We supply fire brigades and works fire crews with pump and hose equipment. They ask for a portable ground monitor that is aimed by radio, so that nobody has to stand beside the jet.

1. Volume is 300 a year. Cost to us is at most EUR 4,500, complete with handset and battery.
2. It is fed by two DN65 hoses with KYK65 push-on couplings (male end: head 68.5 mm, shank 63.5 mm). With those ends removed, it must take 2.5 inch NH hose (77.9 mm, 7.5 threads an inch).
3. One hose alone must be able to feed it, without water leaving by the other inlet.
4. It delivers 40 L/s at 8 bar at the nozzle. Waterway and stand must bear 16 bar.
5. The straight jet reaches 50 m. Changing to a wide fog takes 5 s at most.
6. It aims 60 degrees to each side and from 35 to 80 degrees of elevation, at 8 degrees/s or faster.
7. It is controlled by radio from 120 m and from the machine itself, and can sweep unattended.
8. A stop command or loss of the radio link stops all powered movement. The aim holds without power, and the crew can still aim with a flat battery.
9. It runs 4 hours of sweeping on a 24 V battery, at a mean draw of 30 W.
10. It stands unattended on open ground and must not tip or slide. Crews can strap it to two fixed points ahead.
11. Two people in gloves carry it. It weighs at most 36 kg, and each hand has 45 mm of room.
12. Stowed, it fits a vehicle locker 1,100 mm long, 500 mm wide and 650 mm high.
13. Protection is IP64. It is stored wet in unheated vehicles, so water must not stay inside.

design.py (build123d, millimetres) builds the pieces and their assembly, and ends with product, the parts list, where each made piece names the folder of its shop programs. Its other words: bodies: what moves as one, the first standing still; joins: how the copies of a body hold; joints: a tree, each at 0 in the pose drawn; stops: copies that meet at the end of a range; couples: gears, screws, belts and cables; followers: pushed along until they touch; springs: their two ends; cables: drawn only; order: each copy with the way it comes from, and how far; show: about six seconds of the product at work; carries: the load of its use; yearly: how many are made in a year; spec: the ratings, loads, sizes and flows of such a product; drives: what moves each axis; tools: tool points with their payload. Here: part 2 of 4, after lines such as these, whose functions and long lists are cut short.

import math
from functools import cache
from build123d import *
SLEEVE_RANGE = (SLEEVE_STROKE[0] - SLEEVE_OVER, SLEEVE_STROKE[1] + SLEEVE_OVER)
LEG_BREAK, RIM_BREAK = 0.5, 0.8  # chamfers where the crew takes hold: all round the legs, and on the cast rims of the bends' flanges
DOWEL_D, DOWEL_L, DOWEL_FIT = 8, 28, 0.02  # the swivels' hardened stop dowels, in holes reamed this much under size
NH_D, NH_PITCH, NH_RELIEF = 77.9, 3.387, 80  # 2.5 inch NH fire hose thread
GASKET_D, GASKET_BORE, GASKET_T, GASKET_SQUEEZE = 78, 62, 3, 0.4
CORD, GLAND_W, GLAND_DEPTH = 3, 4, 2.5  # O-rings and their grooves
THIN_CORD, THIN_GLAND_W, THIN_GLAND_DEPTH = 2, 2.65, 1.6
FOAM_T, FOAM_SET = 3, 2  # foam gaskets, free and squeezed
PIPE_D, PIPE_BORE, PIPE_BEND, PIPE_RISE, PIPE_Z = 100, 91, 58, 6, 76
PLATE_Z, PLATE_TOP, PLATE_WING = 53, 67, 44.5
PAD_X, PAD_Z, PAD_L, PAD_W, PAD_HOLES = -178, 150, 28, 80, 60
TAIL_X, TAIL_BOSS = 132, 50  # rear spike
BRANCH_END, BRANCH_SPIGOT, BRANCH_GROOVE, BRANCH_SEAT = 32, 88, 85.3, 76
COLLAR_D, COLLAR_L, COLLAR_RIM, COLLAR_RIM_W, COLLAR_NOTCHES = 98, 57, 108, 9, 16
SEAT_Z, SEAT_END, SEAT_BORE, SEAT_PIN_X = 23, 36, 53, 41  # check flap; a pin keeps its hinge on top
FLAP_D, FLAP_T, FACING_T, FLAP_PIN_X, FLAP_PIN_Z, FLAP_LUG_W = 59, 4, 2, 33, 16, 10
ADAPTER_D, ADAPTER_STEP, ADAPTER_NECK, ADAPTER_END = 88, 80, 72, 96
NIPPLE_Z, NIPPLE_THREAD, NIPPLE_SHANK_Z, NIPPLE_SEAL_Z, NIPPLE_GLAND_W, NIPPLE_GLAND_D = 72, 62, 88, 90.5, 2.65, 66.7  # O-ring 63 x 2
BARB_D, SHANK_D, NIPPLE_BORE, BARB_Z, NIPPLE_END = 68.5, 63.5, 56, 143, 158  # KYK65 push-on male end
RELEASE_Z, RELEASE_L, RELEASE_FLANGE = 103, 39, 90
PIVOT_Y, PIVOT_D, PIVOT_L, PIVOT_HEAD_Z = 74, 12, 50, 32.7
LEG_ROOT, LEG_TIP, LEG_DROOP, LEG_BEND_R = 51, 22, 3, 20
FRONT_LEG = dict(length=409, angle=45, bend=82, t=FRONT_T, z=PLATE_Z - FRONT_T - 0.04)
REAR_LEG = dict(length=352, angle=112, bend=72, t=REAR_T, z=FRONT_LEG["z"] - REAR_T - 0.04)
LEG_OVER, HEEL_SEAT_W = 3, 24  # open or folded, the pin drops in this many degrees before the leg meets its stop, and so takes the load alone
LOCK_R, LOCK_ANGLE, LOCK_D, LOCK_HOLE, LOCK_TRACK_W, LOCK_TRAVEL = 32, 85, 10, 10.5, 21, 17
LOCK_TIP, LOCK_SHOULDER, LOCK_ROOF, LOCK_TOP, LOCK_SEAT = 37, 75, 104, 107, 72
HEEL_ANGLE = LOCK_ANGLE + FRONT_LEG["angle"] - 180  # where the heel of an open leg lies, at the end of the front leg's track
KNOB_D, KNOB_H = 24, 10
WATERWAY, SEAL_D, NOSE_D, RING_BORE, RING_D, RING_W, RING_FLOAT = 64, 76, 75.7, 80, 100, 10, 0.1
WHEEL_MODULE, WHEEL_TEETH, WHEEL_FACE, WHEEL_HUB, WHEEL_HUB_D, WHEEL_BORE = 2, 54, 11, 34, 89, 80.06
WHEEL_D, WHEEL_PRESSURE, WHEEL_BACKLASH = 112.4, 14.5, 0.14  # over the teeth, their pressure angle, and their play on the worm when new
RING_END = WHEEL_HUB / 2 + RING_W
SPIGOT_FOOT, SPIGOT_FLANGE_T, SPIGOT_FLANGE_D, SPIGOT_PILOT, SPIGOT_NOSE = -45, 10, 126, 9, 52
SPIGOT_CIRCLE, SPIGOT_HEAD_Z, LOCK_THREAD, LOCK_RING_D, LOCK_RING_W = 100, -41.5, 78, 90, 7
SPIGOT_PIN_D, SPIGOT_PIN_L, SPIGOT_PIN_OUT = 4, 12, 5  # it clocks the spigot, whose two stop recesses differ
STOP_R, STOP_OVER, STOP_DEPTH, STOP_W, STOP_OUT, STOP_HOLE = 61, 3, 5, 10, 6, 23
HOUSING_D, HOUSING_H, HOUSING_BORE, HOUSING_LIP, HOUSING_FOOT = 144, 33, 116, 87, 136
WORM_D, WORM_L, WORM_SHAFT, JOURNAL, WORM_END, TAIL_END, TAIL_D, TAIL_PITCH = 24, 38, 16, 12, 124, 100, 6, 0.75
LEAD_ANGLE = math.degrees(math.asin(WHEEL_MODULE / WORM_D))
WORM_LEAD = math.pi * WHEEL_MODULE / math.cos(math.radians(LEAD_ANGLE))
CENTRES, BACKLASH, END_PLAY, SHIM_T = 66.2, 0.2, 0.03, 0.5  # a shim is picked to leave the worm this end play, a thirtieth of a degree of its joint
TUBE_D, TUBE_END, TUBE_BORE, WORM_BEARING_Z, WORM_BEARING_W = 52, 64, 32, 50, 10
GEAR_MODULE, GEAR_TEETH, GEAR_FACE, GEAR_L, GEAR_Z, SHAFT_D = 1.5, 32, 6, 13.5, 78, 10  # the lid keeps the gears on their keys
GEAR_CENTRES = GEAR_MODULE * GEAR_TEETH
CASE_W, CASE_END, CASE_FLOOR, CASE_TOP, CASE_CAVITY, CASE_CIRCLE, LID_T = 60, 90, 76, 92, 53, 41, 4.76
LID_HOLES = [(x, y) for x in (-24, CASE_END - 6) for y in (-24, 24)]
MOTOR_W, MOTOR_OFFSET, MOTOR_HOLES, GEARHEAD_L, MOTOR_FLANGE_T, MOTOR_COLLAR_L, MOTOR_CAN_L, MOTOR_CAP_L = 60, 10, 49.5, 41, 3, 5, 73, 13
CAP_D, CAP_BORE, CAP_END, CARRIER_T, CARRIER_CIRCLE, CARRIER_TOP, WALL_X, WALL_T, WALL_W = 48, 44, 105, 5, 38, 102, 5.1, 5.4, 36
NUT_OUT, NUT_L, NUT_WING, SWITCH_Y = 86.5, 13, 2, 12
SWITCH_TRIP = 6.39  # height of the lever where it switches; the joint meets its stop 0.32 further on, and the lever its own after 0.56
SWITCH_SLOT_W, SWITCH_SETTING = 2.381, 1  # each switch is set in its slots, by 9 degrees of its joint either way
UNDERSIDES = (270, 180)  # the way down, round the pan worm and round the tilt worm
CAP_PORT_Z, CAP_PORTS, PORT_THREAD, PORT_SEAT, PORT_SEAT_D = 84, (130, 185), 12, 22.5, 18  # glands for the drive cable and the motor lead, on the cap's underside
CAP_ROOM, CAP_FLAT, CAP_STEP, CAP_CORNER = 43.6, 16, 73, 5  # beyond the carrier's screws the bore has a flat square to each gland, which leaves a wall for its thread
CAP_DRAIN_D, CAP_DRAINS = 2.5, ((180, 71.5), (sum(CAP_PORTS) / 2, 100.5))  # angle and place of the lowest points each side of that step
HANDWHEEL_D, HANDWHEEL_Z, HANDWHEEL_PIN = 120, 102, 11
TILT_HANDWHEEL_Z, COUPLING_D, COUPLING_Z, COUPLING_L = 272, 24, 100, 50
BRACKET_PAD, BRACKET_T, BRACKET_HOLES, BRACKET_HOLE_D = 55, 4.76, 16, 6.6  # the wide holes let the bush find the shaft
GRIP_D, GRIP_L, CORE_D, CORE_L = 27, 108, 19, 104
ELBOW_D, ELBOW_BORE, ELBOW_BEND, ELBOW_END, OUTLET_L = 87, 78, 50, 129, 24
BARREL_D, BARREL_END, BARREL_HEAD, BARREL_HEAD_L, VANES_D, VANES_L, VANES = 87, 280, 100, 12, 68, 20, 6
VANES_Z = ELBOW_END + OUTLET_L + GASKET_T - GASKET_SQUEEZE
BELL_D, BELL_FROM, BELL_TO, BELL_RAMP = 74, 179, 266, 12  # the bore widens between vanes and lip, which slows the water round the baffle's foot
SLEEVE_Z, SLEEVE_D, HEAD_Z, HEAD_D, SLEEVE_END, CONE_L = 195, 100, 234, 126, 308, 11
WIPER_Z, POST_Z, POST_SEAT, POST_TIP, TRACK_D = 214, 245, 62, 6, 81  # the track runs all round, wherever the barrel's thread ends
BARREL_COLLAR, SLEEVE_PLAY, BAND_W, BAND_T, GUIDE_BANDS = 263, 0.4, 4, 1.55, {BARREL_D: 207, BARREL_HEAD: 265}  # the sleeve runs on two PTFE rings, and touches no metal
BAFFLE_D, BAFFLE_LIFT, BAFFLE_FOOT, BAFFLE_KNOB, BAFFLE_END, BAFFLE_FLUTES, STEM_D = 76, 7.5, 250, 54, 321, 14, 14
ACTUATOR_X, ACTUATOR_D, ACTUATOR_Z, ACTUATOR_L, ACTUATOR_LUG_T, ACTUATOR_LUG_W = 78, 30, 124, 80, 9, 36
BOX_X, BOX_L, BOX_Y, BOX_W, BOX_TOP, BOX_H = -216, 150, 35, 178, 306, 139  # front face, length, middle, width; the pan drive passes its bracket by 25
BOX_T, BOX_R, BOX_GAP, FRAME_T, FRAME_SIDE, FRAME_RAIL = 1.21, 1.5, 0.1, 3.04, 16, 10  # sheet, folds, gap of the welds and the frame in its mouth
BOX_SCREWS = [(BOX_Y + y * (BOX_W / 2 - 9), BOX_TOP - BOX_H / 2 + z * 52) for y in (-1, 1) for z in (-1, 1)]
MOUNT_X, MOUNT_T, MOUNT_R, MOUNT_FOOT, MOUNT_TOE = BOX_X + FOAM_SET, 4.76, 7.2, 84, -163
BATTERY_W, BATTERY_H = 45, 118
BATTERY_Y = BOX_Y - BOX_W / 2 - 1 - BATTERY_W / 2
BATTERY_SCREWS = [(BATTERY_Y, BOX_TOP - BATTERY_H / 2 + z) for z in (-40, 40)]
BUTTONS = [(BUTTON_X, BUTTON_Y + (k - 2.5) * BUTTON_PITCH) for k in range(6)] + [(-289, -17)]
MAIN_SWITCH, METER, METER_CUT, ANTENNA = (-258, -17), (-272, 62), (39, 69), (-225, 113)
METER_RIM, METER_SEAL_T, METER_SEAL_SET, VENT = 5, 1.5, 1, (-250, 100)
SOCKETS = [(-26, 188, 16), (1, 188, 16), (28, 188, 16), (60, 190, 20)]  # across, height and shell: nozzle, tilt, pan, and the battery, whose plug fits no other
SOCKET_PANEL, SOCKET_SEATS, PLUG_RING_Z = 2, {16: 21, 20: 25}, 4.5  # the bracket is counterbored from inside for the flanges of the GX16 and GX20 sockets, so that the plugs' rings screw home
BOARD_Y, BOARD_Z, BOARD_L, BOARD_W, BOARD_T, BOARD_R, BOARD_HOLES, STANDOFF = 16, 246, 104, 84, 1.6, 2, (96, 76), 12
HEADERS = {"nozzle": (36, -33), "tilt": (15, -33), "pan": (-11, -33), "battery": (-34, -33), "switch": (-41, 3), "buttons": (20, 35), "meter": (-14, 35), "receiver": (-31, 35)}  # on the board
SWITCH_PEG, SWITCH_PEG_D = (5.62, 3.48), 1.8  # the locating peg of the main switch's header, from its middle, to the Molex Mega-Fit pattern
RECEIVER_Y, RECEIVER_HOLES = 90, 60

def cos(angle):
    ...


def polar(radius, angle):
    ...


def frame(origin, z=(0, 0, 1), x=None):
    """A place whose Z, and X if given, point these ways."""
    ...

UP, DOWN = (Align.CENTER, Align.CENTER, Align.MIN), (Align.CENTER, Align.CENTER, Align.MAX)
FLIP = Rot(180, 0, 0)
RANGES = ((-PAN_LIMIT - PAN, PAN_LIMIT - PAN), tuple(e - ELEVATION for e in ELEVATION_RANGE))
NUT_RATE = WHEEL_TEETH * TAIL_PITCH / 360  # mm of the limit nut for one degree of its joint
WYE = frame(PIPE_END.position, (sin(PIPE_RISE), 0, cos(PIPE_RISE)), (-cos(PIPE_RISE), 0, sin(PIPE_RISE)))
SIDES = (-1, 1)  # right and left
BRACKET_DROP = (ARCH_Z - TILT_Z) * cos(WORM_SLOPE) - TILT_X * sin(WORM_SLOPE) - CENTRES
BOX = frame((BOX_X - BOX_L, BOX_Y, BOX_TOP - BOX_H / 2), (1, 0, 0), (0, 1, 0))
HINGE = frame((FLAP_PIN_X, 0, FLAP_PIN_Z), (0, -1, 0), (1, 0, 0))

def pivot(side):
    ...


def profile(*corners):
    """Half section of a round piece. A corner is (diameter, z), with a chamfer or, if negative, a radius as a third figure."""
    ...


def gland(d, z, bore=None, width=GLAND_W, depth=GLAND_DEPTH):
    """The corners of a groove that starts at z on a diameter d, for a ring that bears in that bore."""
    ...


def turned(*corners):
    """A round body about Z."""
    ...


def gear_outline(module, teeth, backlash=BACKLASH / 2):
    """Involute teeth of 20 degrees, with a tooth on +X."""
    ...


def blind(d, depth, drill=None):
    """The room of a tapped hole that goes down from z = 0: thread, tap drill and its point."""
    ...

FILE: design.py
SEAT_LUGS, SEAT_LUG_GAP, LUG_END, FLAP_RELIEF = (5.6, 19.6), FLAP_LUG_W + 0.4, FLAP_PIN_Z - 3, (28.2, 3.175)


def seat_blank():
    flange = BRANCH_SPIGOT - 1
    return profile((SEAT_BORE, SEAT_Z), (BRANCH_SEAT - 0.1, SEAT_Z, 0.5), *gland(BRANCH_SEAT - 0.1, SEAT_Z + 2.5), (BRANCH_SEAT - 0.1, BRANCH_END), (flange, BRANCH_END), (flange, SEAT_END, 0.5),
                   (GASKET_BORE, SEAT_END), (SEAT_BORE, SEAT_Z + 4))


def make_flap_seat():
    with BuildPart() as seat:
        revolve(seat_blank(), Axis.Z)
        with BuildSketch(Plane.XY.offset(SEAT_Z)):  # hinge lugs
            with Locations((FLAP_PIN_X, 0)):
                Rectangle(*SEAT_LUGS)
                Rectangle(SEAT_LUGS[0], SEAT_LUG_GAP, mode=Mode.SUBTRACT)
        extrude(amount=LUG_END - SEAT_Z)
        with Locations(HINGE):
            Cylinder(1.5, 24, mode=Mode.SUBTRACT)
        with Locations((SEAT_PIN_X, 0, SEAT_END)):
            Cylinder(1.15, SEAT_END - BRANCH_END, align=DOWN, mode=Mode.SUBTRACT)
    return seat.part


def flap_lug():
    with BuildSketch() as lug:
        with Locations((FLAP_PIN_X - 5, 0)):
            RectangleRounded(16, FLAP_LUG_W, 2)
    return lug.sketch


def make_flap():
    back = SEAT_Z - FACING_T
    with BuildPart() as flap:
        with Locations((0, 0, back)):
            Cylinder(FLAP_D / 2, FLAP_T, align=DOWN)
        with BuildSketch(Plane.XY.offset(back)):
            add(flap_lug())
        extrude(amount=LUG_END - back)
        with BuildSketch(Plane.XY.offset(back)):  # reliefs beside the lug
            with Locations(*[(FLAP_RELIEF[0] + 3, side * (FLAP_LUG_W + FLAP_RELIEF[1]) / 2) for side in SIDES]):
                SlotCenterToCenter(6, FLAP_RELIEF[1])
        extrude(amount=-FLAP_T, mode=Mode.SUBTRACT)
        with Locations(HINGE):
            Cylinder(1.6, 12, mode=Mode.SUBTRACT)
    return flap.part


def make_flap_facing():
    with BuildPart() as facing:
        Cylinder(FLAP_D / 2, FACING_T, align=UP)
    return facing.part


def make_hose_gasket():
    with BuildPart() as gasket:
        with BuildSketch():
            Circle(GASKET_D / 2)
            Circle(GASKET_BORE / 2, mode=Mode.SUBTRACT)
        extrude(amount=GASKET_T)
    return gasket.part


ADAPTER_Z = SEAT_END + GASKET_T - GASKET_SQUEEZE
ADAPTER_THREAD, ADAPTER_RELIEF = (NIPPLE_Z + 3.15, NIPPLE_SHANK_Z - 1), NIPPLE_THREAD + 0.6


def adapter_blank():
    body, mouth, seal = COLLAR_L + 3, SHANK_D + 0.1, (NIPPLE_SEAL_Z + NIPPLE_GLAND_W, NIPPLE_SEAL_Z)
    return profile((WATERWAY, ADAPTER_Z, 0.5), (NH_D, ADAPTER_Z, 2), (NH_D, body - 6), (NH_D - 5, body - 6), (NH_D - 5, body), (ADAPTER_D, body, 1.5), (ADAPTER_D, ADAPTER_STEP, 3), (ADAPTER_NECK, ADAPTER_STEP, -1),
                   (ADAPTER_NECK, ADAPTER_END, 0.5), (mouth, ADAPTER_END, 0.5), (mouth, seal[0]), (NIPPLE_GLAND_D, seal[0]), (NIPPLE_GLAND_D, seal[1]), (mouth, seal[1]), (mouth, ADAPTER_THREAD[1]),
                   (NIPPLE_THREAD, ADAPTER_THREAD[1]), (NIPPLE_THREAD, ADAPTER_THREAD[0]), (ADAPTER_RELIEF, ADAPTER_THREAD[0]), (ADAPTER_RELIEF, NIPPLE_Z), (NIPPLE_BORE, NIPPLE_Z), (NIPPLE_BORE, NIPPLE_Z - 4),
                   (WATERWAY, NIPPLE_Z - 16))


def make_coupling_adapter():
    with BuildPart() as adapter:
        revolve(adapter_blank(), Axis.Z)
        with Locations(*adapter_holes()):  # for a pin spanner
            Cylinder(3, 5, align=DOWN, mode=Mode.SUBTRACT)
    return adapter.part


def adapter_holes():
    return [frame((*polar(ADAPTER_D / 2, a), (COLLAR_L + ADAPTER_STEP) / 2), (*polar(1, a), 0)) for a in (180,)]


NIPPLE_HOLE, NIPPLE_HOLE_D, NIPPLE_HOLE_DEPTH = frame((-SHANK_D / 2, 0, ADAPTER_END + 4), (-1, 0, 0), (0, 0, 1)), 5, 2


def nipple_blank():
    return profile((NIPPLE_BORE, NIPPLE_Z, 0.5), (NIPPLE_THREAD, NIPPLE_Z, 1), (NIPPLE_THREAD, NIPPLE_SHANK_Z - 3), (NIPPLE_THREAD - 2.2, NIPPLE_SHANK_Z - 3), (NIPPLE_THREAD - 2.2, NIPPLE_SHANK_Z),
                   (SHANK_D, NIPPLE_SHANK_Z, 0.8), (SHANK_D, BARB_Z), (BARB_D, BARB_Z), (BARB_D, NIPPLE_END - 5), (BARB_D - 3, NIPPLE_END), (NIPPLE_BORE, NIPPLE_END, 1))


def make_coupling_nipple():
    with BuildPart() as nipple:
        revolve(nipple_blank(), Axis.Z)
        with Locations(NIPPLE_HOLE):  # for a pin spanner; it lies on the shank behind the release sleeve, and leaves the head whole for the hose's seal
            Cylinder(NIPPLE_HOLE_D / 2, NIPPLE_HOLE_DEPTH, align=DOWN, mode=Mode.SUBTRACT)
    return nipple.part


def release_blank():
    return profile((SHANK_D + 0.4, 0, 0.5), (RELEASE_FLANGE, 0, 0.8), (RELEASE_FLANGE, 3, 0.8), (BARB_D, 3, -2), (BARB_D, RELEASE_L, 0.8), (SHANK_D + 0.4, RELEASE_L))


def make_release_sleeve():
    with BuildPart() as sleeve:
        revolve(release_blank(), Axis.Z)
    return sleeve.part


# ---- Legs: x runs from the pivot to the spike, z = 0 is the underside
def leg_flat(leg, side):
    """The blank, without the holes that are drilled. The pin rides on the track between its two holes, and the track ends in the heel."""
    waist, tip = leg["bend"] + 2, leg["length"]
    with BuildSketch() as flat:
        Polygon((0, LEG_ROOT / 2), (0, -LEG_ROOT / 2), (waist, -LEG_ROOT / 2), (tip, -LEG_TIP / 2), (tip, LEG_TIP / 2), (waist, LEG_ROOT / 2), align=None)
        Circle(LEG_ROOT / 2)
        with Locations((tip, 0)):
            Circle(LEG_TIP / 2)
        SlotArc(CenterArc((0, 0), LOCK_R, side * (LOCK_ANGLE - leg["angle"]), side * (HEEL_ANGLE - LOCK_ANGLE)), LOCK_TRACK_W)
    return flat.sketch


def leg_lock_holes(leg, side):
    """Open, and folded."""
    return [polar(LOCK_R, side * (LOCK_ANGLE - angle)) for angle in (leg["angle"], 180)]


def leg_fold(leg):
    """The axis of the bend, where it starts and ends in the flat, and the place of the outer part."""
    allowance = math.radians(LEG_DROOP) * (LEG_BEND_R + 0.43 * leg["t"])
    start = leg["bend"] - allowance / 2
    return Axis((start, 0, -LEG_BEND_R), (0, 1, 0)), start, start + allowance, Pos(start, 0, -LEG_BEND_R) * Rot(0, LEG_DROOP, 0) * Pos(-start - allowance, 0, LEG_BEND_R)


def leg(sizes, side):
    axis, start, end, outer = leg_fold(sizes)
    thick = sizes["t"]
    with BuildPart() as flat:
        extrude(leg_flat(sizes, side), thick, (0, 0, 1))
        chamfer(flat.faces().filter_by(Axis.Z).edges(), LEG_BREAK)
    with BuildPart() as blade:
        split(flat.part, Plane.YZ.offset(start), Keep.BOTTOM)
        revolve(blade.faces().sort_by(Axis.X)[-1], axis, LEG_DROOP)
        with Locations(outer):
            add(split(flat.part, Plane.YZ.offset(end), Keep.TOP, mode=Mode.PRIVATE))
        for place, d in ((Pos(), PIVOT_D), *[(Pos(*hole), LOCK_HOLE) for hole in leg_lock_holes(sizes, side)], (outer * Pos(sizes["length"], 0), LEG_STUD)):
            with Locations(place):
                Cylinder(d / 2, thick, align=UP, mode=Mode.SUBTRACT)
    return blade.part


def make_right_front_leg():
    return leg(FRONT_LEG, -1)


def make_left_front_leg():
    return leg(FRONT_LEG, 1)


def make_right_rear_leg():
    return leg(REAR_LEG, -1)


def make_left_rear_leg():
    return leg(REAR_LEG, 1)


def leg_place(sizes, side):
    return Pos(*pivot(side), sizes["z"]) * Rot(0, 0, side * sizes["angle"])


def leg_range(sizes):
    return -LEG_OVER, 180 - sizes["angle"] + LEG_OVER


def spike_place(sizes, side):
    return leg_place(sizes, side) * leg_fold(sizes)[3] * Pos(sizes["length"], 0)


TAIL_SEAT = WYE * Pos(TAIL_X, 0, -TAIL_BOSS)
SPIKE_AF, SPIKE_POINT, LEG_STUD = 17, 10, 6
STUDS = {LEG_STUD: (1, 4.6, 1.6, 7.9), 10: (1.5, 7.8, 2.5, 13.5)}  # pitch, relief's diameter and width, length
SPIKES = {"front": (round(spike_place(FRONT_LEG, 1).position.Z / cos(LEG_DROOP), 1), LEG_STUD), "rear": (round(spike_place(REAR_LEG, 1).position.Z / cos(LEG_DROOP), 1), LEG_STUD),
          "tail": (round(TAIL_SEAT.position.Z / cos(PIPE_RISE), 1), 10)}  # height and stud


def spike_blank(height, stud):
    pitch, neck, relief, length = STUDS[stud]
    return profile((0, -height), (1.5, -height), (SPIKE_AF - 1, SPIKE_POINT - height), (20, SPIKE_POINT + 1.2 - height), (20, 0), (neck, 0), (neck, relief), (stud, relief), (stud, length, 0.6 * pitch), (0, length))


def spike(height, stud):
    with BuildPart() as point:
        revolve(spike_blank(height, stud), Axis.Z)
        with BuildSketch():
            RegularPolygon(SPIKE_AF / 2, 6, major_radius=False)
        extrude(amount=2 * height, both=True, mode=Mode.INTERSECT)
    return point.part


def make_front_spike():
    return spike(*SPIKES["front"])


def make_rear_spike():
    return spike(*SPIKES["rear"])


def make_tail_spike():
    return spike(*SPIKES["tail"])


GUIDE_AF = 19


def lock_guide_blank():
    foot, top, roof = PLATE_Z + 0.5 - LOCK_SEAT, LOCK_TOP - LOCK_SEAT, LOCK_ROOF - LOCK_SEAT
    return profile((LOCK_D, foot, 0.3), (16, foot, 1), (16, -2.5), (13.8, -2.5), (13.8, 0), (22.5, 0), (22.5, top - 1.5), (GUIDE_AF - 1, top), (6, top), (6, roof), (LOCK_D, roof))


def make_lock_guide():
    with BuildPart() as guide:
        revolve(lock_guide_blank(), Axis.Z)
        with BuildSketch():
            RegularPolygon(GUIDE_AF / 2, 6, major_radius=False)
        extrude(amount=40, both=True, mode=Mode.INTERSECT)
    return guide.part


def lock_pin_blank(d=LOCK_D - 0.08):
    shoulder, stop, top = (z - LOCK_TIP for z in (LOCK_SHOULDER, LOCK_ROOF - LOCK_TRAVEL, LOCK_TOP))
    return profile((0, 0), (d, 0, 1.5), (d, shoulder), (7.2, shoulder), (7.2, stop), (5.8, stop), (5.8, top), (3.8, top), (3.8, top + 1.6), (5, top + 1.6), (5, top + KNOB_H, 0.5), (0, top + KNOB_H))


def make_lock_pin():
    with BuildPart() as pin:
        revolve(lock_pin_blank(), Axis.Z)
    return pin.part


def knob_blank():
    return profile((5, 0), (KNOB_D - 8, 0), (KNOB_D, 4), (KNOB_D, KNOB_H, -2.5), (5, KNOB_H))


def make_lock_knob():
    with BuildPart() as knob:
        revolve(knob_blank(), Axis.Z)
    return knob.part


LOCK_SPRING = dict(wire=0.8, outer=9.4, fitted=LOCK_ROOF - LOCK_SHOULDER, free=35)


def make_lock_spring():
    with BuildPart() as spring:
        with BuildSketch():
            Circle(LOCK_SPRING["outer"] / 2)
            Circle(LOCK_SPRING["outer"] / 2 - LOCK_SPRING["wire"], mode=Mode.SUBTRACT)
        extrude(amount=LOCK_SPRING["fitted"])
    return spring.part


# ---- Swivel
FOOT_SEAL, DUST_SEAL = SPIGOT_FOOT - SPIGOT_PILOT + 2.5, -HOUSING_H + 1.7  # where the grooves start
LOCK_THREAD_Z = (RING_END + 1, RING_END + LOCK_RING_W)
WHEEL_KEY, GEAR_KEY = (6, 25, 3.5), (3, 10, 1.8)  # width, length, depth in the shaft


def spigot_blank():
    foot, flange, seal, lip, seat = SPIGOT_FOOT - SPIGOT_PILOT, SPIGOT_FOOT + SPIGOT_FLANGE_T, SEAL_D - 0.1, HOUSING_LIP - 0.4, RING_BORE - 0.02
    return profile((WATERWAY, foot, 0.5), (seal, foot, 0.8), *gland(seal, FOOT_SEAL), (seal, SPIGOT_FOOT), (SPIGOT_FLANGE_D, SPIGOT_FOOT, 0.5), (SPIGOT_FLANGE_D, flange, 0.5), (lip, flange),
                   *gland(lip, DUST_SEAL, HOUSING_LIP, THIN_GLAND_W, THIN_GLAND_DEPTH), (lip, -RING_END, 0.5), (seat, -RING_END), (seat, RING_END - 2), (SEAL_D - 0.6, RING_END - 2), (SEAL_D - 0.6, LOCK_THREAD_Z[0]), (LOCK_THREAD, LOCK_THREAD_Z[0]),
                   (LOCK_THREAD, LOCK_THREAD_Z[1], 0.6), (NOSE_D, LOCK_THREAD_Z[1]), (NOSE_D, SPIGOT_NOSE - 2.5), (NOSE_D - 2, SPIGOT_NOSE), (WATERWAY, SPIGOT_NOSE, 0.5))


def stop_recesses():
    """Middle and half angle of the recess for each joint's stop dowel."""
    return [(middle, (high - low) / 2 + STOP_OVER - 1) for middle, (low, high) in zip((180, 0), RANGES)]


def keyway(width, length, depth):
    with BuildPart() as way:
        with BuildSketch(Plane.YZ):
            SlotOverall(length, width, rotation=90)
        extrude(amount=depth, both=True)
    return way.part


def stop_recess(middle, half):
    with BuildSketch() as recess:
        SlotArc(CenterArc((0, 0), STOP_R + 0.5, middle - half, 2 * half), STOP_W)
    return recess.sketch


def make_spigot():
    top = SPIGOT_FOOT + SPIGOT_FLANGE_T
    with BuildPart() as spigot:
        revolve(spigot_blank(), Axis.Z)
        with Locations((0, 0, top)):
            with PolarLocations(SPIGOT_CIRCLE / 2, 6, 30):
                CounterBoreHole(3.3, 5.5, top - SPIGOT_HEAD_Z, SPIGOT_FLANGE_T)
        with BuildSketch(Plane.XY.offset(top)):
            add([stop_recess(*arc) for arc in stop_recesses()])
        extrude(amount=-STOP_DEPTH, mode=Mode.SUBTRACT)
        with Locations((RING_BORE / 2, 0, 0)):
            add(keyway(*WHEEL_KEY), mode=Mode.SUBTRACT)
        with Locations((SPIGOT_CIRCLE / 2, 0, SPIGOT_FOOT)):
            Cylinder(SPIGOT_PIN_D / 2 + 0.05, SPIGOT_FLANGE_T, align=UP, mode=Mode.SUBTRACT)
    return spigot.part


WHEEL_R = WHEEL_MODULE * WHEEL_TEETH / cos(LEAD_ANGLE) / 2


def wheel_blank():
    hub, face = WHEEL_HUB / 2, WHEEL_FACE / 2
    return profile((WHEEL_BORE, -hub, 0.5), (WHEEL_HUB_D, -hub), (WHEEL_HUB_D + 1, -face), (WHEEL_D, -face), (WHEEL_D, face), (WHEEL_HUB_D + 1, face), (WHEEL_HUB_D, hub), (WHEEL_BORE, hub, 0.5))


def wheel_gap(z):
    """An involute tooth gap in the plane z; it follows the worm's lead to the right."""
    pressure = math.atan(math.tan(math.radians(WHEEL_PRESSURE)) / cos(LEAD_ANGLE))
    middle, root = 180 / WHEEL_TEETH + math.degrees(z * math.tan(math.radians(LEAD_ANGLE)) / WHEEL_R), WHEEL_R - 1.25 * WHEEL_MODULE

    def half_gap(r):
        roll = math.acos(min(WHEEL_R * math.cos(pressure) / r, 1))
        return math.degrees(math.pi / 2 / WHEEL_TEETH + WHEEL_BACKLASH / 4 / WHEEL_R + math.tan(roll) - roll - math.tan(pressure) + pressure)

    radii = [root + (WHEEL_D / 2 + 0.3 - root) * k / 6 for k in range(7)]
    rise, fall = ([polar(r, middle + side * half_gap(r)) for r in radii[::-side]] for side in SIDES)
    with BuildSketch(Plane.XY.offset(z)) as gap:
        with BuildLine():
            Spline(*rise)
            Line(rise[-1], fall[0])
            Spline(*fall)
            Line(fall[-1], rise[0])
        make_face()
    return gap.sketch


def make_worm_wheel():
    # Two teeth or three carry at all times. New, each bears at a point: 550 MPa under the 11 N m of the nozzle's weight, 930 MPa at the drive's rated 54 N m.
    # Run in on its own worm by 0.1 a flank, it bears across its face with 390 MPa at 54 N m.
    # The teeth are plain helical, with no throat
    with BuildPart() as gap:
        loft([wheel_gap((WHEEL_FACE + 0.4) * k / 2) for k in (-1, 0, 1)])
    with BuildPart() as wheel:
        revolve(wheel_blank(), Axis.Z)
        with PolarLocations(0, WHEEL_TEETH):
            add(gap.part, mode=Mode.SUBTRACT)
        Box(RING_BORE / 2 + 2.8, WHEEL_KEY[0], WHEEL_HUB, align=(Align.MIN, Align.CENTER, Align.CENTER), mode=Mode.SUBTRACT)
    return wheel.part


RING_SLOT_D = 6.35


def lock_ring_blank():
    return profile((LOCK_THREAD, 0, 0.5), (LOCK_RING_D - 4, 0), (LOCK_RING_D, 1.2), (LOCK_RING_D, LOCK_RING_W, 0.5), (LOCK_THREAD, LOCK_RING_W, 0.5))


def make_lock_ring():
    with BuildPart() as ring:
        revolve(lock_ring_blank(), Axis.Z)
        with Locations((0, 0, LOCK_RING_W)):  # slots for a socket spanner
            with PolarLocations(LOCK_RING_D / 2, 4):
                Cylinder(RING_SLOT_D / 2, LOCK_RING_W, align=DOWN, mode=Mode.SUBTRACT)
    return ring.part


# ---- Worm drive
WORM_TIP, WORM_ROOT = WORM_D + 2 * WHEEL_MODULE, WORM_D - 2.5 * WHEEL_MODULE
BEARING_END = WORM_BEARING_Z + WORM_BEARING_W
GEAR_KEY_Z, WORM_PIN_Z = GEAR_Z + GEAR_KEY[1] / 2 + 1, HANDWHEEL_Z + HANDWHEEL_PIN


WORM_JOURNALS = ((JOURNAL, -BEARING_END - 1, -WORM_BEARING_Z), (JOURNAL, WORM_BEARING_Z, BEARING_END + 1), (SHAFT_D - 0.04, GEAR_Z, WORM_END))  # ground: both bearings' seats, and the end on which the lid's seal runs


def worm_blank(stock=0):
    half, tail, journal, end = WORM_L / 2, -BEARING_END - 1, JOURNAL + 2 * stock, WORM_JOURNALS[2][0] + 2 * stock
    return profile((0, -TAIL_END), (TAIL_D, -TAIL_END, 0.5), (TAIL_D, tail - 3), (TAIL_D - 1.2, tail - 3), (TAIL_D - 1.2, tail), (journal, tail, 0.5), (journal, -WORM_BEARING_Z), (WORM_SHAFT, -WORM_BEARING_Z),
                   (WORM_SHAFT, -half - 3), (WORM_TIP, -half), (WORM_TIP, half), (WORM_SHAFT, half + 3), (WORM_SHAFT, WORM_BEARING_Z), (journal, WORM_BEARING_Z), (journal, BEARING_END + 0.4), (JOURNAL - 0.2, BEARING_END + 1),
                   (JOURNAL - 0.2, GEAR_Z), (end, GEAR_Z), (end, WORM_END, 0.8), (0, WORM_END))


def worm_gap(d):
    """Width of the worm's groove at a diameter."""
    return WORM_LEAD / 2 + WHEEL_BACKLASH / 2 + (d - WORM_D) * math.tan(math.radians(WHEEL_PRESSURE))


def make_worm():
    out = WORM_TIP + 1
    with BuildPart() as turn:
        with BuildLine() as path:
            Helix(WORM_LEAD, WORM_LEAD, WORM_D / 2)
        with BuildSketch(Plane.XZ):
            Polygon((WORM_ROOT / 2, -worm_gap(WORM_ROOT) / 2), (out / 2, -worm_gap(out) / 2), (out / 2, worm_gap(out) / 2), (WORM_ROOT / 2, worm_gap(WORM_ROOT) / 2), align=None)
        sweep(path=path.line, is_frenet=True)
    with BuildPart() as worm:
        revolve(worm_blank(), Axis.Z)
        for k in range(-4, 4):
            with Locations((0, 0, k * WORM_LEAD)):
                add(turn.part, mode=Mode.SUBTRACT)
        with Locations((SHAFT_D / 2, 0, GEAR_KEY_Z)):
            add(keyway(*GEAR_KEY), mode=Mode.SUBTRACT)
        with Locations(frame((0, 0, WORM_PIN_Z), (0, 1, 0))):
            Cylinder(1.5, SHAFT_D + 2, mode=Mode.SUBTRACT)
    return worm.part


GEAR_HUB_D = 22


def gear_blank():
    tip = GEAR_MODULE * (GEAR_TEETH + 2)
    return profile((SHAFT_D, 0, 0.3), (tip, 0), (tip, GEAR_FACE), (GEAR_HUB_D, GEAR_FACE), (GEAR_HUB_D, GEAR_L, 0.5), (SHAFT_D, GEAR_L, 0.3))


def make_spur_gear():
    with BuildPart() as gear:
        extrude(gear_outline(GEAR_MODULE, GEAR_TEETH), GEAR_FACE)
        revolve(profile((0, 0), (GEAR_HUB_D, 0), (GEAR_HUB_D, GEAR_L, 0.5), (0, GEAR_L)), Axis.Z)
        revolve(profile((0, 0), (SHAFT_D + 0.6, 0), (SHAFT_D, 0.3), (SHAFT_D, GEAR_L - 0.3), (SHAFT_D + 0.6, GEAR_L), (0, GEAR_L)), Axis.Z, mode=Mode.SUBTRACT)
        Box(SHAFT_D / 2 + 1.4, GEAR_KEY[0], GEAR_L, align=(Align.MIN, Align.CENTER, Align.MIN), mode=Mode.SUBTRACT)
    return gear.part


MOTOR_SCREWS = [(GEAR_CENTRES + MOTOR_OFFSET + x * MOTOR_HOLES / 2, y * MOTOR_HOLES / 2) for x in SIDES for y in SIDES]
CASE_HEAD_Z, MOTOR_PILOT, BEARING_RELIEF = CASE_FLOOR - 4.5, 18, 26
CASE_DRIPS = [frame((*polar(CASE_W / 2, a), CASE_FLOOR + 2), (*polar(1, a), 0)) for a in UNDERSIDES]  # M3; the lower one drains the gear room, the other is plugged

def case_outline():
    with BuildSketch() as outline:
        with Locations(((CASE_END - CASE_W / 2) / 2, 0)):
            RectangleRounded(CASE_END + CASE_W / 2, CASE_W, 4)
    return outline.sketch


def case_cavity():
    with BuildSketch() as cavity:
        with Locations((GEAR_CENTRES / 2 + 5, 0)):
            SlotCenterToCenter(GEAR_CENTRES + 10, CASE_CAVITY)
    return cavity.sketch


def make_transfer_case():
    with BuildPart() as case:
        with BuildSketch(Plane.XY.offset(TUBE_END)):
            add(case_outline())
        extrude(amount=CASE_TOP - TUBE_END)
        revolve(profile((0, BEARING_END), (TUBE_BORE - 0.05, BEARING_END, 0.4), (TUBE_BORE - 0.05, TUBE_END), (0, TUBE_END)), Axis.Z)  # pilot, which holds the bearing
        with BuildSketch(Plane.XY.offset(CASE_FLOOR)):
            add(case_cavity())
        extrude(amount=CASE_TOP - CASE_FLOOR, mode=Mode.SUBTRACT)
        with Locations((0, 0, CASE_FLOOR)):
            Hole(BEARING_RELIEF / 2)
            with Locations((GEAR_CENTRES, 0)):
                Hole(MOTOR_PILOT / 2)
            with PolarLocations(CASE_CIRCLE / 2, 4):
                CounterBoreHole(2.25, 4, CASE_FLOOR - CASE_HEAD_Z)
        with Locations(*[(x, y, CASE_TOP) for x, y in LID_HOLES]):
            add(blind(4, 9), mode=Mode.SUBTRACT)
        with Locations(*[Pos(x, y, TUBE_END) * FLIP for x, y in MOTOR_SCREWS]):
            add(blind(4, 7.5, 9), mode=Mode.SUBTRACT)
        with Locations(*CASE_DRIPS):
            Cylinder(1.5, 4, align=DOWN, mode=Mode.SUBTRACT)
    return case.part


LID_SEAL = (18, 4)


def make_case_lid():
    with BuildPart() as lid:
        extrude(case_outline(), LID_T)
        with Locations((0, 0, LID_T)):
            Hole(LID_SEAL[0] / 2)
            with Locations(*LID_HOLES):
                CounterSinkHole(2.25, 4.6, counter_sink_angle=90)
    return lid.part


def switch_places(joint):
    """The two limit switches of a joint, each with its lever on its own +Y."""
    low, high = RANGES[joint]
    outer = NUT_OUT + NUT_WING + SWITCH_TRIP
    inner = NUT_OUT - (high - low) * NUT_RATE + NUT_L - NUT_WING - SWITCH_TRIP
    return frame((WALL_X, SWITCH_Y, -outer), (-1, 0, 0), (0, -1, 0)), frame((WALL_X, -SWITCH_Y, -inner), (-1, 0, 0), (0, 1, 0))


SWITCH_HOLES, CAP_SCREW_X = (-3.25, 3.25), WALL_X + WALL_T / 2


def switch_slots():
    """Ends of the slots' centre lines, across and along the worm. The inner pair serves both joints."""
    outer, inner = zip(switch_places(0), switch_places(1))
    return [(pan.position.Y + y, pan.position.Z + SWITCH_SETTING, tilt.position.Z - SWITCH_SETTING) for pan, tilt in (outer, inner) for y in SWITCH_HOLES]


def carrier_blank():
    end, pilot = TUBE_END + CARRIER_T, BEARING_END + END_PLAY + SHIM_T
    return profile((9, -end), (CAP_BORE - 0.1, -end, 0.5), (CAP_BORE - 0.1, -TUBE_END), (TUBE_BORE - 0.05, -TUBE_END), (TUBE_BORE - 0.05, -pilot, 0.4), (BEARING_RELIEF, -pilot),
                   (BEARING_RELIEF, -BEARING_END - 3), (9, -BEARING_END - 3))


def make_switch_carrier():
    with BuildPart() as carrier:
        revolve(carrier_blank(), Axis.Z)
        with Locations((CAP_SCREW_X, 0, -CARRIER_TOP)):  # wall that guides the nut and carries the switches
            Box(WALL_T, WALL_W, CARRIER_TOP - TUBE_END - CARRIER_T, align=UP)
        with PolarLocations(CARRIER_CIRCLE / 2, 4, 45):
            Cylinder(1.7, 2 * (TUBE_END + CARRIER_T), mode=Mode.SUBTRACT)
        with BuildSketch(Plane.YZ.offset(WALL_X)):
            for y, start, end in switch_slots():
                with Locations((y, (start + end) / 2)):
                    SlotCenterToCenter(start - end, SWITCH_SLOT_W, rotation=90)
        extrude(amount=WALL_T, mode=Mode.SUBTRACT)
        with Locations(Pos(CAP_SCREW_X, 0, -CARRIER_TOP) * FLIP):
            add(blind(3, 7), mode=Mode.SUBTRACT)
    return carrier.part


NUT_PLATE_L, NUT_PLATE_W, NUT_PLATE_T = 12, 5, 1.52  # it takes both screws of a switch, so that a key alone sets it


def nut_plate_outline():
    with BuildSketch() as outline:
        RectangleRounded(NUT_PLATE_L, NUT_PLATE_W, 1.5)
    return outline.sketch


def make_switch_nut_plate():
    with BuildPart() as plate:
        extrude(nut_plate_outline(), NUT_PLATE_T)
        with Locations(*[(x, 0) for x in SWITCH_HOLES]):  # M2
            Cylinder(1, NUT_PLATE_T, align=UP, mode=Mode.SUBTRACT)
    return plate.part


NUT_T, NUT_BODY, NUT_SPAN = 9.5, 9.6, 15.5


def limit_nut_outline():
    half = NUT_BODY / 2
    with BuildSketch() as outline:
        Polygon((-half, 0), (-half, NUT_WING - NUT_L), (-NUT_SPAN, NUT_WING - NUT_L), (-NUT_SPAN, -NUT_L), (half, -NUT_L), (half, -NUT_WING), (NUT_SPAN, -NUT_WING), (NUT_SPAN, 0), align=None)
        fillet([v for v in vertices() if abs(v.X) < half + 0.1 and -NUT_L + 1 < v.Y < -1], 1.7)
    return outline.sketch


def make_limit_nut():
    with BuildPart() as nut:
        with BuildSketch(Plane.YZ.offset(WALL_X - 0.1)):
            add(limit_nut_outline())
        extrude(amount=-NUT_T)
        Cylinder(TAIL_D / 2, NUT_L, align=DOWN, mode=Mode.SUBTRACT)
    return nut.part


def cap_blank():
    return profile((0, -CAP_END), (CAP_D, -CAP_END, -2.5), (CAP_D, -TUBE_END - FOAM_SET), (CAP_BORE, -TUBE_END - FOAM_SET, 0.5), (CAP_BORE, -CAP_STEP), (0, -CAP_STEP))


def cap_room():
    with BuildSketch() as room:
        Circle(CAP_ROOM / 2)
        with Locations(*[Rot(0, 0, angle) * Pos(CAP_FLAT, 0) for angle in CAP_PORTS]):
            Rectangle(CAP_D, CAP_D, align=(Align.MIN, Align.CENTER), mode=Mode.SUBTRACT)
        fillet([v for v in vertices() if v.X < CAP_FLAT], CAP_CORNER)
    return room.sketch


def cap_ports():
    return [frame((*polar(PORT_SEAT, a), -CAP_PORT_Z), (*polar(1, a), 0), (0, 0, 1)) for a in CAP_PORTS]


def cap_drains():
    return [frame((*polar(CAP_D / 2, a), -z), (*polar(1, a), 0)) for a, z in CAP_DRAINS]


def make_switch_cap():
    with BuildPart() as cap:
        revolve(cap_blank(), Axis.Z)
        with BuildSketch(Plane.XY.offset(-CAP_STEP)):
            add(cap_room())
        extrude(amount=CAP_STEP - CARRIER_TOP, mode=Mode.SUBTRACT)
        with Locations((CAP_SCREW_X, 0, -CAP_END)):
            Cylinder(1.7, 4, align=UP, mode=Mode.SUBTRACT)
        with Locations(*cap_ports()):  # M12 x 1.5, with a flat seat for the gland's sealing ring
            Cylinder(PORT_SEAT_D / 2, 3, align=UP, mode=Mode.SUBTRACT)
            Cylinder(PORT_THREAD / 2, 12, align=DOWN, mode=Mode.SUBTRACT)
        with Locations(*cap_drains()):
            Cylinder(CAP_DRAIN_D / 2, 8, align=DOWN, mode=Mode.SUBTRACT)
    return cap.part


def make_cap_gasket():
    with BuildPart() as gasket:
        with BuildSketch():
            Circle(TUBE_D / 2)
            Circle(CAP_BORE / 2, mode=Mode.SUBTRACT)
        extrude(amount=FOAM_T)
    return gasket.part


EXTENSION_Z = WORM_END + 2
EXTENSION_L = TILT_HANDWHEEL_Z + WORM_END - HANDWHEEL_Z - EXTENSION_Z
EXTENSION_PINS = (HANDWHEEL_PIN, EXTENSION_L - HANDWHEEL_PIN)
COUPLING_PINS = (WORM_PIN_Z - COUPLING_Z, EXTENSION_Z + HANDWHEEL_PIN - COUPLING_Z)


def cross_holes(heights):
    return [frame((0, 0, z), (0, 1, 0)) for z in heights]


def extension_blank():
    return profile((0, 0), (SHAFT_D - 0.04, 0, 0.8), (SHAFT_D - 0.04, EXTENSION_L, 0.8), (0, EXTENSION_L))


def make_extension_shaft():
    with BuildPart() as shaft:
        revolve(extension_blank(), Axis.Z)
        with Locations(*cross_holes(EXTENSION_PINS)):
            Cylinder(1.5, SHAFT_D + 2, mode=Mode.SUBTRACT)
    return shaft.part


def coupling_blank():
    return profile((SHAFT_D, 0, 0.5), (COUPLING_D, 0, 1), (COUPLING_D, COUPLING_L, 1), (SHAFT_D, COUPLING_L, 0.5))


def make_shaft_coupling():
    with BuildPart() as coupling:
        revolve(coupling_blank(), Axis.Z)
        with Locations(*cross_holes(COUPLING_PINS)):
            Cylinder(1.5, COUPLING_D + 2, mode=Mode.SUBTRACT)
    return coupling.part


def shaft_bracket_outline():
    with BuildSketch() as outline:
        with Locations((-BRACKET_DROP / 2 - 3, 0)):
            RectangleRounded(BRACKET_DROP + 24, 32, 8)
        with GridLocations(1, BRACKET_HOLES, 1, 2):
            Circle(BRACKET_HOLE_D / 2, mode=Mode.SUBTRACT)
    return outline.sketch


def make_shaft_bracket():
    with BuildPart() as bracket:
        extrude(shaft_bracket_outline(), BRACKET_T)
        with Locations((-BRACKET_DROP, 0, BRACKET_T)):
            Hole(6)
    return bracket.part


# ---- Handles
def handle_blank():
    return profile((0, 0), (CORE_D, 0, 0.5), (CORE_D, CORE_L, 2), (0, CORE_L))


def make_handle_core():
    with BuildPart() as core:
        revolve(handle_blank(), Axis.Z)
        with Locations(FLIP):
            add(blind(10, 20), mode=Mode.SUBTRACT)
    return core.part


def grip_section():
    return profile((CORE_D - 1, 0), (GRIP_D, 0, -1.5), (GRIP_D, GRIP_L, -6), (0, GRIP_L), (0, CORE_L), (CORE_D - 1, CORE_L, -1.5))


def make_grip():
    with BuildPart() as grip:
        revolve(grip_section(), Axis.Z)
    return grip.part


# ---- Nozzle: z runs along the jet from the tilt axis
BARREL_LIP = BARREL_END - BARREL_HEAD_L
TRACK = [POST_Z + end + side * (POST_TIP / 2 + 0.02) for end, side in zip(SLEEVE_RANGE, SIDES)]  # its walls stop the sleeve


BARREL_HOLE = frame((*polar((BARREL_D - SLEEVE_PLAY) / 2, -45), VANES_Z + VANES_L / 2), (*polar(1, -45), 0))


def bell():
    return (WATERWAY, BELL_TO), (BELL_D, BELL_TO - BELL_RAMP), (BELL_D, BELL_FROM + BELL_RAMP), (WATERWAY, BELL_FROM)


def barrel_blank():
    tube, head, relief = BARREL_D - SLEEVE_PLAY, BARREL_HEAD - SLEEVE_PLAY, VANES_Z - 8
    rear, front = (gland(bore - SLEEVE_PLAY, z, bore, BAND_W + 0.1, BAND_T) for bore, z in GUIDE_BANDS.items())
    return profile((NH_D, ELBOW_END, 1), (tube, ELBOW_END, 1), *rear, *gland(tube, WIPER_Z), (tube, TRACK[0]), (TRACK_D, TRACK[0]), (TRACK_D, TRACK[1]), (tube, TRACK[1]), (tube, BARREL_COLLAR), (head, BARREL_COLLAR, 0.8),
                   *front, *gland(head, BARREL_LIP + 4), (head, BARREL_END, 0.8), (WATERWAY + 2 * BARREL_HEAD_L, BARREL_END), (WATERWAY, BARREL_LIP), *bell(), (WATERWAY, VANES_Z + VANES_L), (VANES_D, VANES_Z + VANES_L),
                   (VANES_D, VANES_Z, 0.5), (NH_RELIEF, VANES_Z), (NH_RELIEF, relief), (NH_D, relief))


def make_nozzle_barrel():
    with BuildPart() as barrel:
        revolve(barrel_blank(), Axis.Z)
        with Locations(BARREL_HOLE):  # for a pin spanner
            Cylinder(3, 5, align=DOWN, mode=Mode.SUBTRACT)
    return barrel.part


CHAMBER_Z = BARREL_COLLAR - SLEEVE_RANGE[1] - 1
POST = frame((POST_SEAT, 0, POST_Z), (1, 0, 0), (0, 0, 1))
SLEEVE_VENT = frame((0, -HEAD_D / 2, CHAMBER_Z + 2.5), (0, -1, 0))


def sleeve_blank():
    return profile((BARREL_D, SLEEVE_Z, 1), (SLEEVE_D, SLEEVE_Z, -4), (SLEEVE_D, HEAD_Z - 5), (HEAD_D, HEAD_Z + 2, -5), (HEAD_D, SLEEVE_END, 1), (BARREL_HEAD + 2 * CONE_L, SLEEVE_END), (BARREL_HEAD, SLEEVE_END - CONE_L),
                   (BARREL_HEAD, CHAMBER_Z), (BARREL_D, CHAMBER_Z, 0.8))


def make_pattern_sleeve():
    with BuildPart() as sleeve:
        revolve(sleeve_blank(), Axis.Z)
        with Locations(POST):
            Cylinder(10, 3, align=UP, mode=Mode.SUBTRACT)
            Cylinder(5, POST_SEAT - BARREL_D / 2 + 1, align=DOWN, mode=Mode.SUBTRACT)
        with Locations(SLEEVE_VENT):
            Cylinder(1.5, 15, align=DOWN, mode=Mode.SUBTRACT)
    return sleeve.part


POST_AF, POST_COLLAR, POST_PIN, POST_GROOVE, POST_END = 17, ACTUATOR_X - 5.5 - POST_SEAT, 9.9, ACTUATOR_X + 5.5 - POST_SEAT, ACTUATOR_X + 9 - POST_SEAT  # the collar bears right up to the rod's eye


def post_blank():
    tip, thread = TRACK_D / 2 + 0.5 - POST_SEAT, BARREL_D / 2 + 1 - POST_SEAT
    return profile((0, tip), (POST_TIP, tip, 0.4), (POST_TIP, thread), (10, thread, 0.9), (10, -3), (7.8, -3), (7.8, 0), (20, 0), (20, POST_COLLAR), (POST_PIN, POST_COLLAR),
                   *gland(POST_PIN, POST_GROOVE, 8, 1.1, 0), (POST_PIN, POST_END, 0.5), (0, POST_END))


def make_actuator_post():
    with BuildPart() as post:
        revolve(post_blank(), Axis.Z)
        with BuildSketch():
            RegularPolygon(POST_AF / 2, 6, major_radius=False)
        extrude(amount=40, both=True, mode=Mode.INTERSECT)
    return post.part


def vanes_blank():
    return profile((10, 0), (VANES_D + 0.07, 0, 0.5), (VANES_D + 0.07, VANES_L, 0.5), (10, VANES_L))


def vane_windows():
    with BuildSketch() as windows:
        Circle(WATERWAY / 2)
        Circle(10, mode=Mode.SUBTRACT)
        with PolarLocations(WATERWAY / 4, VANES):
            Rectangle(WATERWAY / 2 + 2, 2.4, mode=Mode.SUBTRACT)
        fillet(vertices(), 3.5)
    return windows.sketch


def make_stream_vanes():
    with BuildPart() as vanes:
        revolve(vanes_blank(), Axis.Z)
        extrude(vane_windows(), VANES_L, mode=Mode.SUBTRACT)
    return vanes.part


STEM_L, STEM_STUD = BAFFLE_FOOT - VANES_Z - VANES_L, 18


def stem_blank():
    corner = STEM_D + 2.5
    return profile((0, -STEM_STUD), (10, -STEM_STUD, 1), (10, -3), (7.8, -3), (7.8, 0), (corner, 0), (corner, STEM_L), (7.8, STEM_L), (7.8, STEM_L + 3), (10, STEM_L + 3), (10, STEM_L + STEM_STUD, 1), (0, STEM_L + STEM_STUD))


def make_baffle_stem():
    with BuildPart() as stem:
        revolve(stem_blank(), Axis.Z)
        with BuildSketch():
            RegularPolygon(STEM_D / 2, 6, major_radius=False)
        extrude(amount=STEM_L + STEM_STUD, both=True, mode=Mode.INTERSECT)
    return stem.part


BAFFLE_EDGE = BARREL_LIP + BAFFLE_LIFT + (BAFFLE_D - WATERWAY) / 2  # leaves a ring gap of 1,000 mm2
FLUTE_D, FLUTE_L, FLUTE_CIRCLE, BAFFLE_DISH, BAFFLE_HOLES = 7.938, 24, BAFFLE_KNOB + 4, (36, 1.5), 22


def baffle_blank():
    return profile((0, BAFFLE_FOOT), (18, BAFFLE_FOOT), (26, BAFFLE_EDGE - (BAFFLE_D - 26) / 2), (BAFFLE_D, BAFFLE_EDGE), (BAFFLE_D, BAFFLE_EDGE + 3), (BAFFLE_KNOB, BAFFLE_EDGE + 6), (BAFFLE_KNOB, BAFFLE_END, -5), (0, BAFFLE_END))


def make_baffle():
    with BuildPart() as baffle:
        revolve(baffle_blank(), Axis.Z)
        with Locations(Pos(0, 0, BAFFLE_FOOT) * FLIP):
            add(blind(10, STEM_STUD + 3), mode=Mode.SUBTRACT)
        with Locations((0, 0, BAFFLE_END)):
            with PolarLocations(FLUTE_CIRCLE / 2, BAFFLE_FLUTES):
                Cylinder(FLUTE_D / 2, FLUTE_L, align=DOWN, mode=Mode.SUBTRACT)
            Cylinder(BAFFLE_DISH[0] / 2, BAFFLE_DISH[1], align=DOWN, mode=Mode.SUBTRACT)
            Cylinder(3, 8, align=DOWN, mode=Mode.SUBTRACT)
            with PolarLocations(BAFFLE_HOLES / 2, 4):  # for a pin spanner
                Cylinder(2, 8, align=DOWN, mode=Mode.SUBTRACT)
    return baffle.part


# ---- Control box: x across the monitor, y up, z forward from its rear face
PANEL_HOLES, CLINCH_HOLE = [*[(place, 16.2) for place in BUTTONS], (MAIN_SWITCH, 19.2), (ANTENNA, 6.5)], 5.4
VENT_PLACE, VENT_HOLE = Pos(*VENT, BOX_TOP - BOX_H) * FLIP, 12.2


def on_panel(x, y):
    return Pos(x, y, BOX_TOP)


def make_control_box():
    """Panel, rear wall and floor; the sides and the frame are welded in, tight all round."""
    with BuildPart() as box:
        with BuildSketch(Plane.YZ):
            RectangleRounded(BOX_H, 2 * BOX_L, BOX_R + BOX_T, align=(Align.CENTER, Align.MIN))
            with Locations((0, BOX_T)):
                RectangleRounded(BOX_H - 2 * BOX_T, 2 * BOX_L, BOX_R, align=(Align.CENTER, Align.MIN), mode=Mode.SUBTRACT)
            with Locations((0, BOX_L)):
                Rectangle(BOX_W, 2 * BOX_L, align=(Align.CENTER, Align.MIN), mode=Mode.SUBTRACT)
        extrude(amount=BOX_W / 2, both=True)
        for place, d in PANEL_HOLES:
            with Locations(BOX.inverse() * on_panel(*place)):
                Cylinder(d / 2, 4, mode=Mode.SUBTRACT)
        with Locations(BOX.inverse() * on_panel(*METER)):
            Box(*METER_CUT, 4, mode=Mode.SUBTRACT)
        with Locations(BOX.inverse() * VENT_PLACE):
            Cylinder(VENT_HOLE / 2, 4, mode=Mode.SUBTRACT)
    return box.part


def box_side_outline():
    with BuildSketch() as outline:
        with Locations((BOX_T + BOX_GAP, 0)):
            Rectangle(BOX_L - BOX_T - BOX_GAP, BOX_H - 2 * (BOX_T + BOX_GAP), align=(Align.MIN, Align.CENTER))
        fillet(vertices().group_by(Axis.X)[0], BOX_R - BOX_GAP)
    return outline.sketch


def make_box_side():
    with BuildPart() as side:
        extrude(box_side_outline(), BOX_T)
    return side.part


def box_frame_outline():
    with BuildSketch() as outline:
        Rectangle(BOX_W - 2 * (BOX_T + BOX_GAP), BOX_H - 2 * (BOX_T + BOX_GAP))
        RectangleRounded(*BOX_SEAL_WINDOW, mode=Mode.SUBTRACT)
    return outline.sketch


def make_box_frame():
    with BuildPart() as mouth:
        extrude(box_frame_outline(), FRAME_T)
        with Locations(*BOX_HOLES):
            Cylinder(CLINCH_HOLE / 2, FRAME_T, align=UP, mode=Mode.SUBTRACT)
    return mouth.part


BOX_SEAL, BOX_SEAL_WINDOW, BOX_HOLES = (BOX_W, BOX_H, 1), (BOX_W - 2 * FRAME_SIDE, BOX_H - 2 * FRAME_RAIL, 3), [(y - BOX_Y, z - BOX_TOP + BOX_H / 2) for y, z in BOX_SCREWS]


SPACER_D = 8  # spacers in the gasket's holes set its squeeze


def make_box_gasket():
    with BuildPart() as gasket:
        with BuildSketch():
            RectangleRounded(*BOX_SEAL)
            RectangleRounded(*BOX_SEAL_WINDOW, mode=Mode.SUBTRACT)
            with Locations(*BOX_HOLES):
                Circle(SPACER_D / 2, mode=Mode.SUBTRACT)
        extrude(amount=FOAM_T)
    return gasket.part


BOARD_SCREWS = [(BOARD_Y + y * BOARD_HOLES[0] / 2, BOARD_Z + z * BOARD_HOLES[1] / 2) for y in SIDES for z in SIDES]
RECEIVER_SCREWS = [(RECEIVER_Y, BOARD_Z + z * RECEIVER_HOLES / 2) for z in SIDES]
MOUNT_BEND = PAD_Z + MOUNT_R + MOUNT_T  # height at which the upright starts
SOCKET_X = MOUNT_X + MOUNT_T - SOCKET_PANEL  # floor of the sockets' seats
MOUNT_HOLES = ((BOX_SCREWS, 4.5), (BATTERY_SCREWS, 5.5), (BOARD_SCREWS + RECEIVER_SCREWS, 4.2))


def mount_upright(drilled=MOUNT_HOLES):
    """The upright of the box's bracket, across and up, with its holes."""
    near, far, low, high = BATTERY_Y - BATTERY_W / 2, BOX_Y + BOX_W / 2, BOX_TOP - BOX_H - 1, BOX_TOP
    with BuildSketch() as upright:
        Polygon((-MOUNT_FOOT / 2, MOUNT_BEND), (MOUNT_FOOT / 2, MOUNT_BEND), (MOUNT_FOOT / 2, low), (far, low), (far, high), (near, high), (near, BOX_TOP - BATTERY_H), (BOX_Y - BOX_W / 2, low), (-MOUNT_FOOT / 2, low), align=None)
        fillet([v for v in vertices() if v.Y > MOUNT_BEND + 0.5], 1)
        for places, d in (*drilled, *[([(y, z)], shell + 0.2) for y, z, shell in SOCKETS]):
            with Locations(*places):
                Circle(d / 2, mode=Mode.SUBTRACT)
    return upright.sketch


def make_box_bracket():
    toe = MOUNT_X + MOUNT_R + MOUNT_T
    with BuildPart() as bracket:
        with BuildSketch(Plane.YZ.offset(MOUNT_X)):
            add(mount_upright())
        extrude(amount=MOUNT_T)
        with BuildSketch(Plane.XY.offset(MOUNT_BEND)):
            with Locations((MOUNT_X + MOUNT_T / 2, 0)):
                Rectangle(MOUNT_T, MOUNT_FOOT)
        revolve(axis=Axis((toe, 0, MOUNT_BEND), (0, -1, 0)), revolution_arc=90)
        with Locations((toe, 0, PAD_Z)):
            Box(MOUNT_TOE - toe, MOUNT_FOOT, MOUNT_T, align=(Align.MIN, Align.CENTER, Align.MIN))
        with Locations((PAD_X, 0, PAD_Z)):
            with GridLocations(1, PAD_HOLES, 1, 2):
                Cylinder(4.5, MOUNT_T, align=UP, mode=Mode.SUBTRACT)
        with BuildSketch(Plane.YZ.offset(MOUNT_X)):
            for y, z, shell in SOCKETS:
                with Locations((y, z)):
                    Circle(SOCKET_SEATS[shell] / 2)
        extrude(amount=SOCKET_X - MOUNT_X, mode=Mode.SUBTRACT)
    return bracket.part


def make_controller_board():
    with BuildPart() as board:
        with BuildSketch():
            RectangleRounded(BOARD_L, BOARD_W, BOARD_R)
            with GridLocations(*BOARD_HOLES, 2, 2):
                Circle(1.6, mode=Mode.SUBTRACT)
            with Locations(Pos(*HEADERS["switch"]) * Pos(*SWITCH_PEG)):
                Circle(SWITCH_PEG_D / 2, mode=Mode.SUBTRACT)
        extrude(amount=BOARD_T)
    return board.part


# ---- Standard parts
def hexagon(across, z=0, bore=0):
    with BuildSketch(Plane.XY.offset(z)) as flats:
        RegularPolygon(across / 2, 6, major_radius=False)
        if bore:
            Circle(bore / 2, mode=Mode.SUBTRACT)
    return flats.sketch


KEYS = {2: 1.5, 3: 2.5, 4: 3, 5: 4, 6: 5, 8: 6}


@cache
def cap_screw(d, length):  # ISO 4762
    head = {2: 3.8, 3: 5.5, 4: 7, 5: 8.5, 6: 10, 8: 13}[d]
    with BuildPart() as screw:
        revolve(profile((0, -length), (d, -length, d / 10), (d, 0), (head, 0), (head, d, d / 12), (0, d)), Axis.Z)
        extrude(hexagon(KEYS[d], d), -0.55 * d, mode=Mode.SUBTRACT)
    return screw.part


@cache
def button_screw(d, length):  # ISO 7380
    with BuildPart() as screw:
        revolve(profile((0, -length), (d, -length, d / 10), (d, 0), (1.9 * d, 0), (1.9 * d, 0.08 * d), (1.6 * d, 0.35 * d), (d, 0.55 * d), (0, 0.55 * d)), Axis.Z)
        extrude(hexagon({3: 2, 4: 2.5, 5: 3}[d], 0.55 * d), -0.35 * d, mode=Mode.SUBTRACT)
    return screw.part


def sunk_screw(length):  # ISO 10642 M4
    with BuildPart() as screw:
        revolve(profile((0, -length), (4, -length, 0.4), (4, -2.48), (8.96, 0), (0, 0)), Axis.Z)
        extrude(hexagon(2.5), -1.8, mode=Mode.SUBTRACT)
    return screw.part


def set_screw():  # ISO 4026 M3 x 3
    with BuildPart() as screw:
        revolve(profile((0, -3), (3, -3, 0.35), (3, 0), (0, 0)), Axis.Z)
        extrude(hexagon(1.5), -1.2, mode=Mode.SUBTRACT)
    return screw.part


def hexagon_bolt():  # ISO 4017 M10 x 30
    with BuildPart() as bolt:
        extrude(hexagon(16), 6.4)
        revolve(profile((0, -30), (10, -30, 0.6), (10, 0), (0, 0)), Axis.Z)
    return bolt.part


def shoulder_screw():  # ISO 7379, 12 x 50, M10
    with BuildPart() as screw:
        revolve(profile((0, -PIVOT_L - 16), (10, -PIVOT_L - 16, 0.9), (10, -PIVOT_L - 3), (7.9, -PIVOT_L - 3), (7.9, -PIVOT_L), (PIVOT_D - 0.03, -PIVOT_L, 0.4), (PIVOT_D - 0.03, 0), (18, 0), (18, 8, 0.7), (0, 8)), Axis.Z)
        extrude(hexagon(6, 8), -4.9, mode=Mode.SUBTRACT)
    return screw.part


def locking_nut():  # ISO 7040 M10
    with BuildPart() as nut:
        extrude(hexagon(16, 0, 10), 8.4)
        revolve(profile((10, 8.4), (15, 8.4), (15, 10.3), (12.8, 11.4), (10, 11.4)), Axis.Z)
    return nut.part


@cache
def ring(bore, outside, width):
    return turned((bore, 0), (outside, 0), (outside, width), (bore, width))


@cache
def dowel():  # ISO 8734
    return turned((0, 0), (DOWEL_D, 0, 0.5), (DOWEL_D, DOWEL_L, 0.5), (0, DOWEL_L))


def spring_pin(d, length):  # ISO 8752
    return turned((0.6 * d, -length / 2), (d, -length / 2, d / 10), (d, length / 2, d / 10), (0.6 * d, length / 2))


@cache
def o_ring(bore, cord=CORD):
    with BuildPart() as seal:
        Torus((bore + cord) / 2, cord / 2)
    return seal.part


def bonded_ring(lip, bore, outside, thick):
    return ring(bore, outside, thick)


def bonded_lip(lip, bore, outside, thick):  # free, it stands 0.3 over its ring on each side
    crest = (2 * lip + bore) / 3
    return turned((lip, 0.3 * thick), (crest, -0.3), (bore - 0.02, 0), (bore - 0.02, thick), (crest, thick + 0.3), (lip, 0.7 * thick))


@cache
def parallel_key(width, length, depth):  # DIN 6885 A, on a shaft whose crown is at x = 0
    with BuildPart() as key:
        with BuildSketch(Plane.YZ.offset(-depth)):
            SlotOverall(length, width, rotation=90)
        extrude(amount=width)
    return key.part


RACE = 7  # how much of the diameter each ring takes


def swivel_ring(bore, outside, seals=False):  # a ring of the thin-section bearing, with the balls' groove; the outer one carries the seals
    with BuildPart() as race:
        revolve(profile((bore, 0, 0.4), (outside, 0, 0.4), (outside, RING_W, 0.4), (bore, RING_W, 0.4)), Axis.Z)
        for z in (0.6, RING_W - 1.4) if seals else ():
            revolve(profile((RING_BORE + RACE + 0.1, z), (bore + 1, z), (bore + 1, z + 0.8), (RING_BORE + RACE + 0.1, z + 0.8)), Axis.Z)
        with Locations((0, 0, RING_W / 2)):
            Torus((RING_BORE + RING_D) / 4, RING_W / 4 + 0.03, mode=Mode.SUBTRACT)
    return race.part
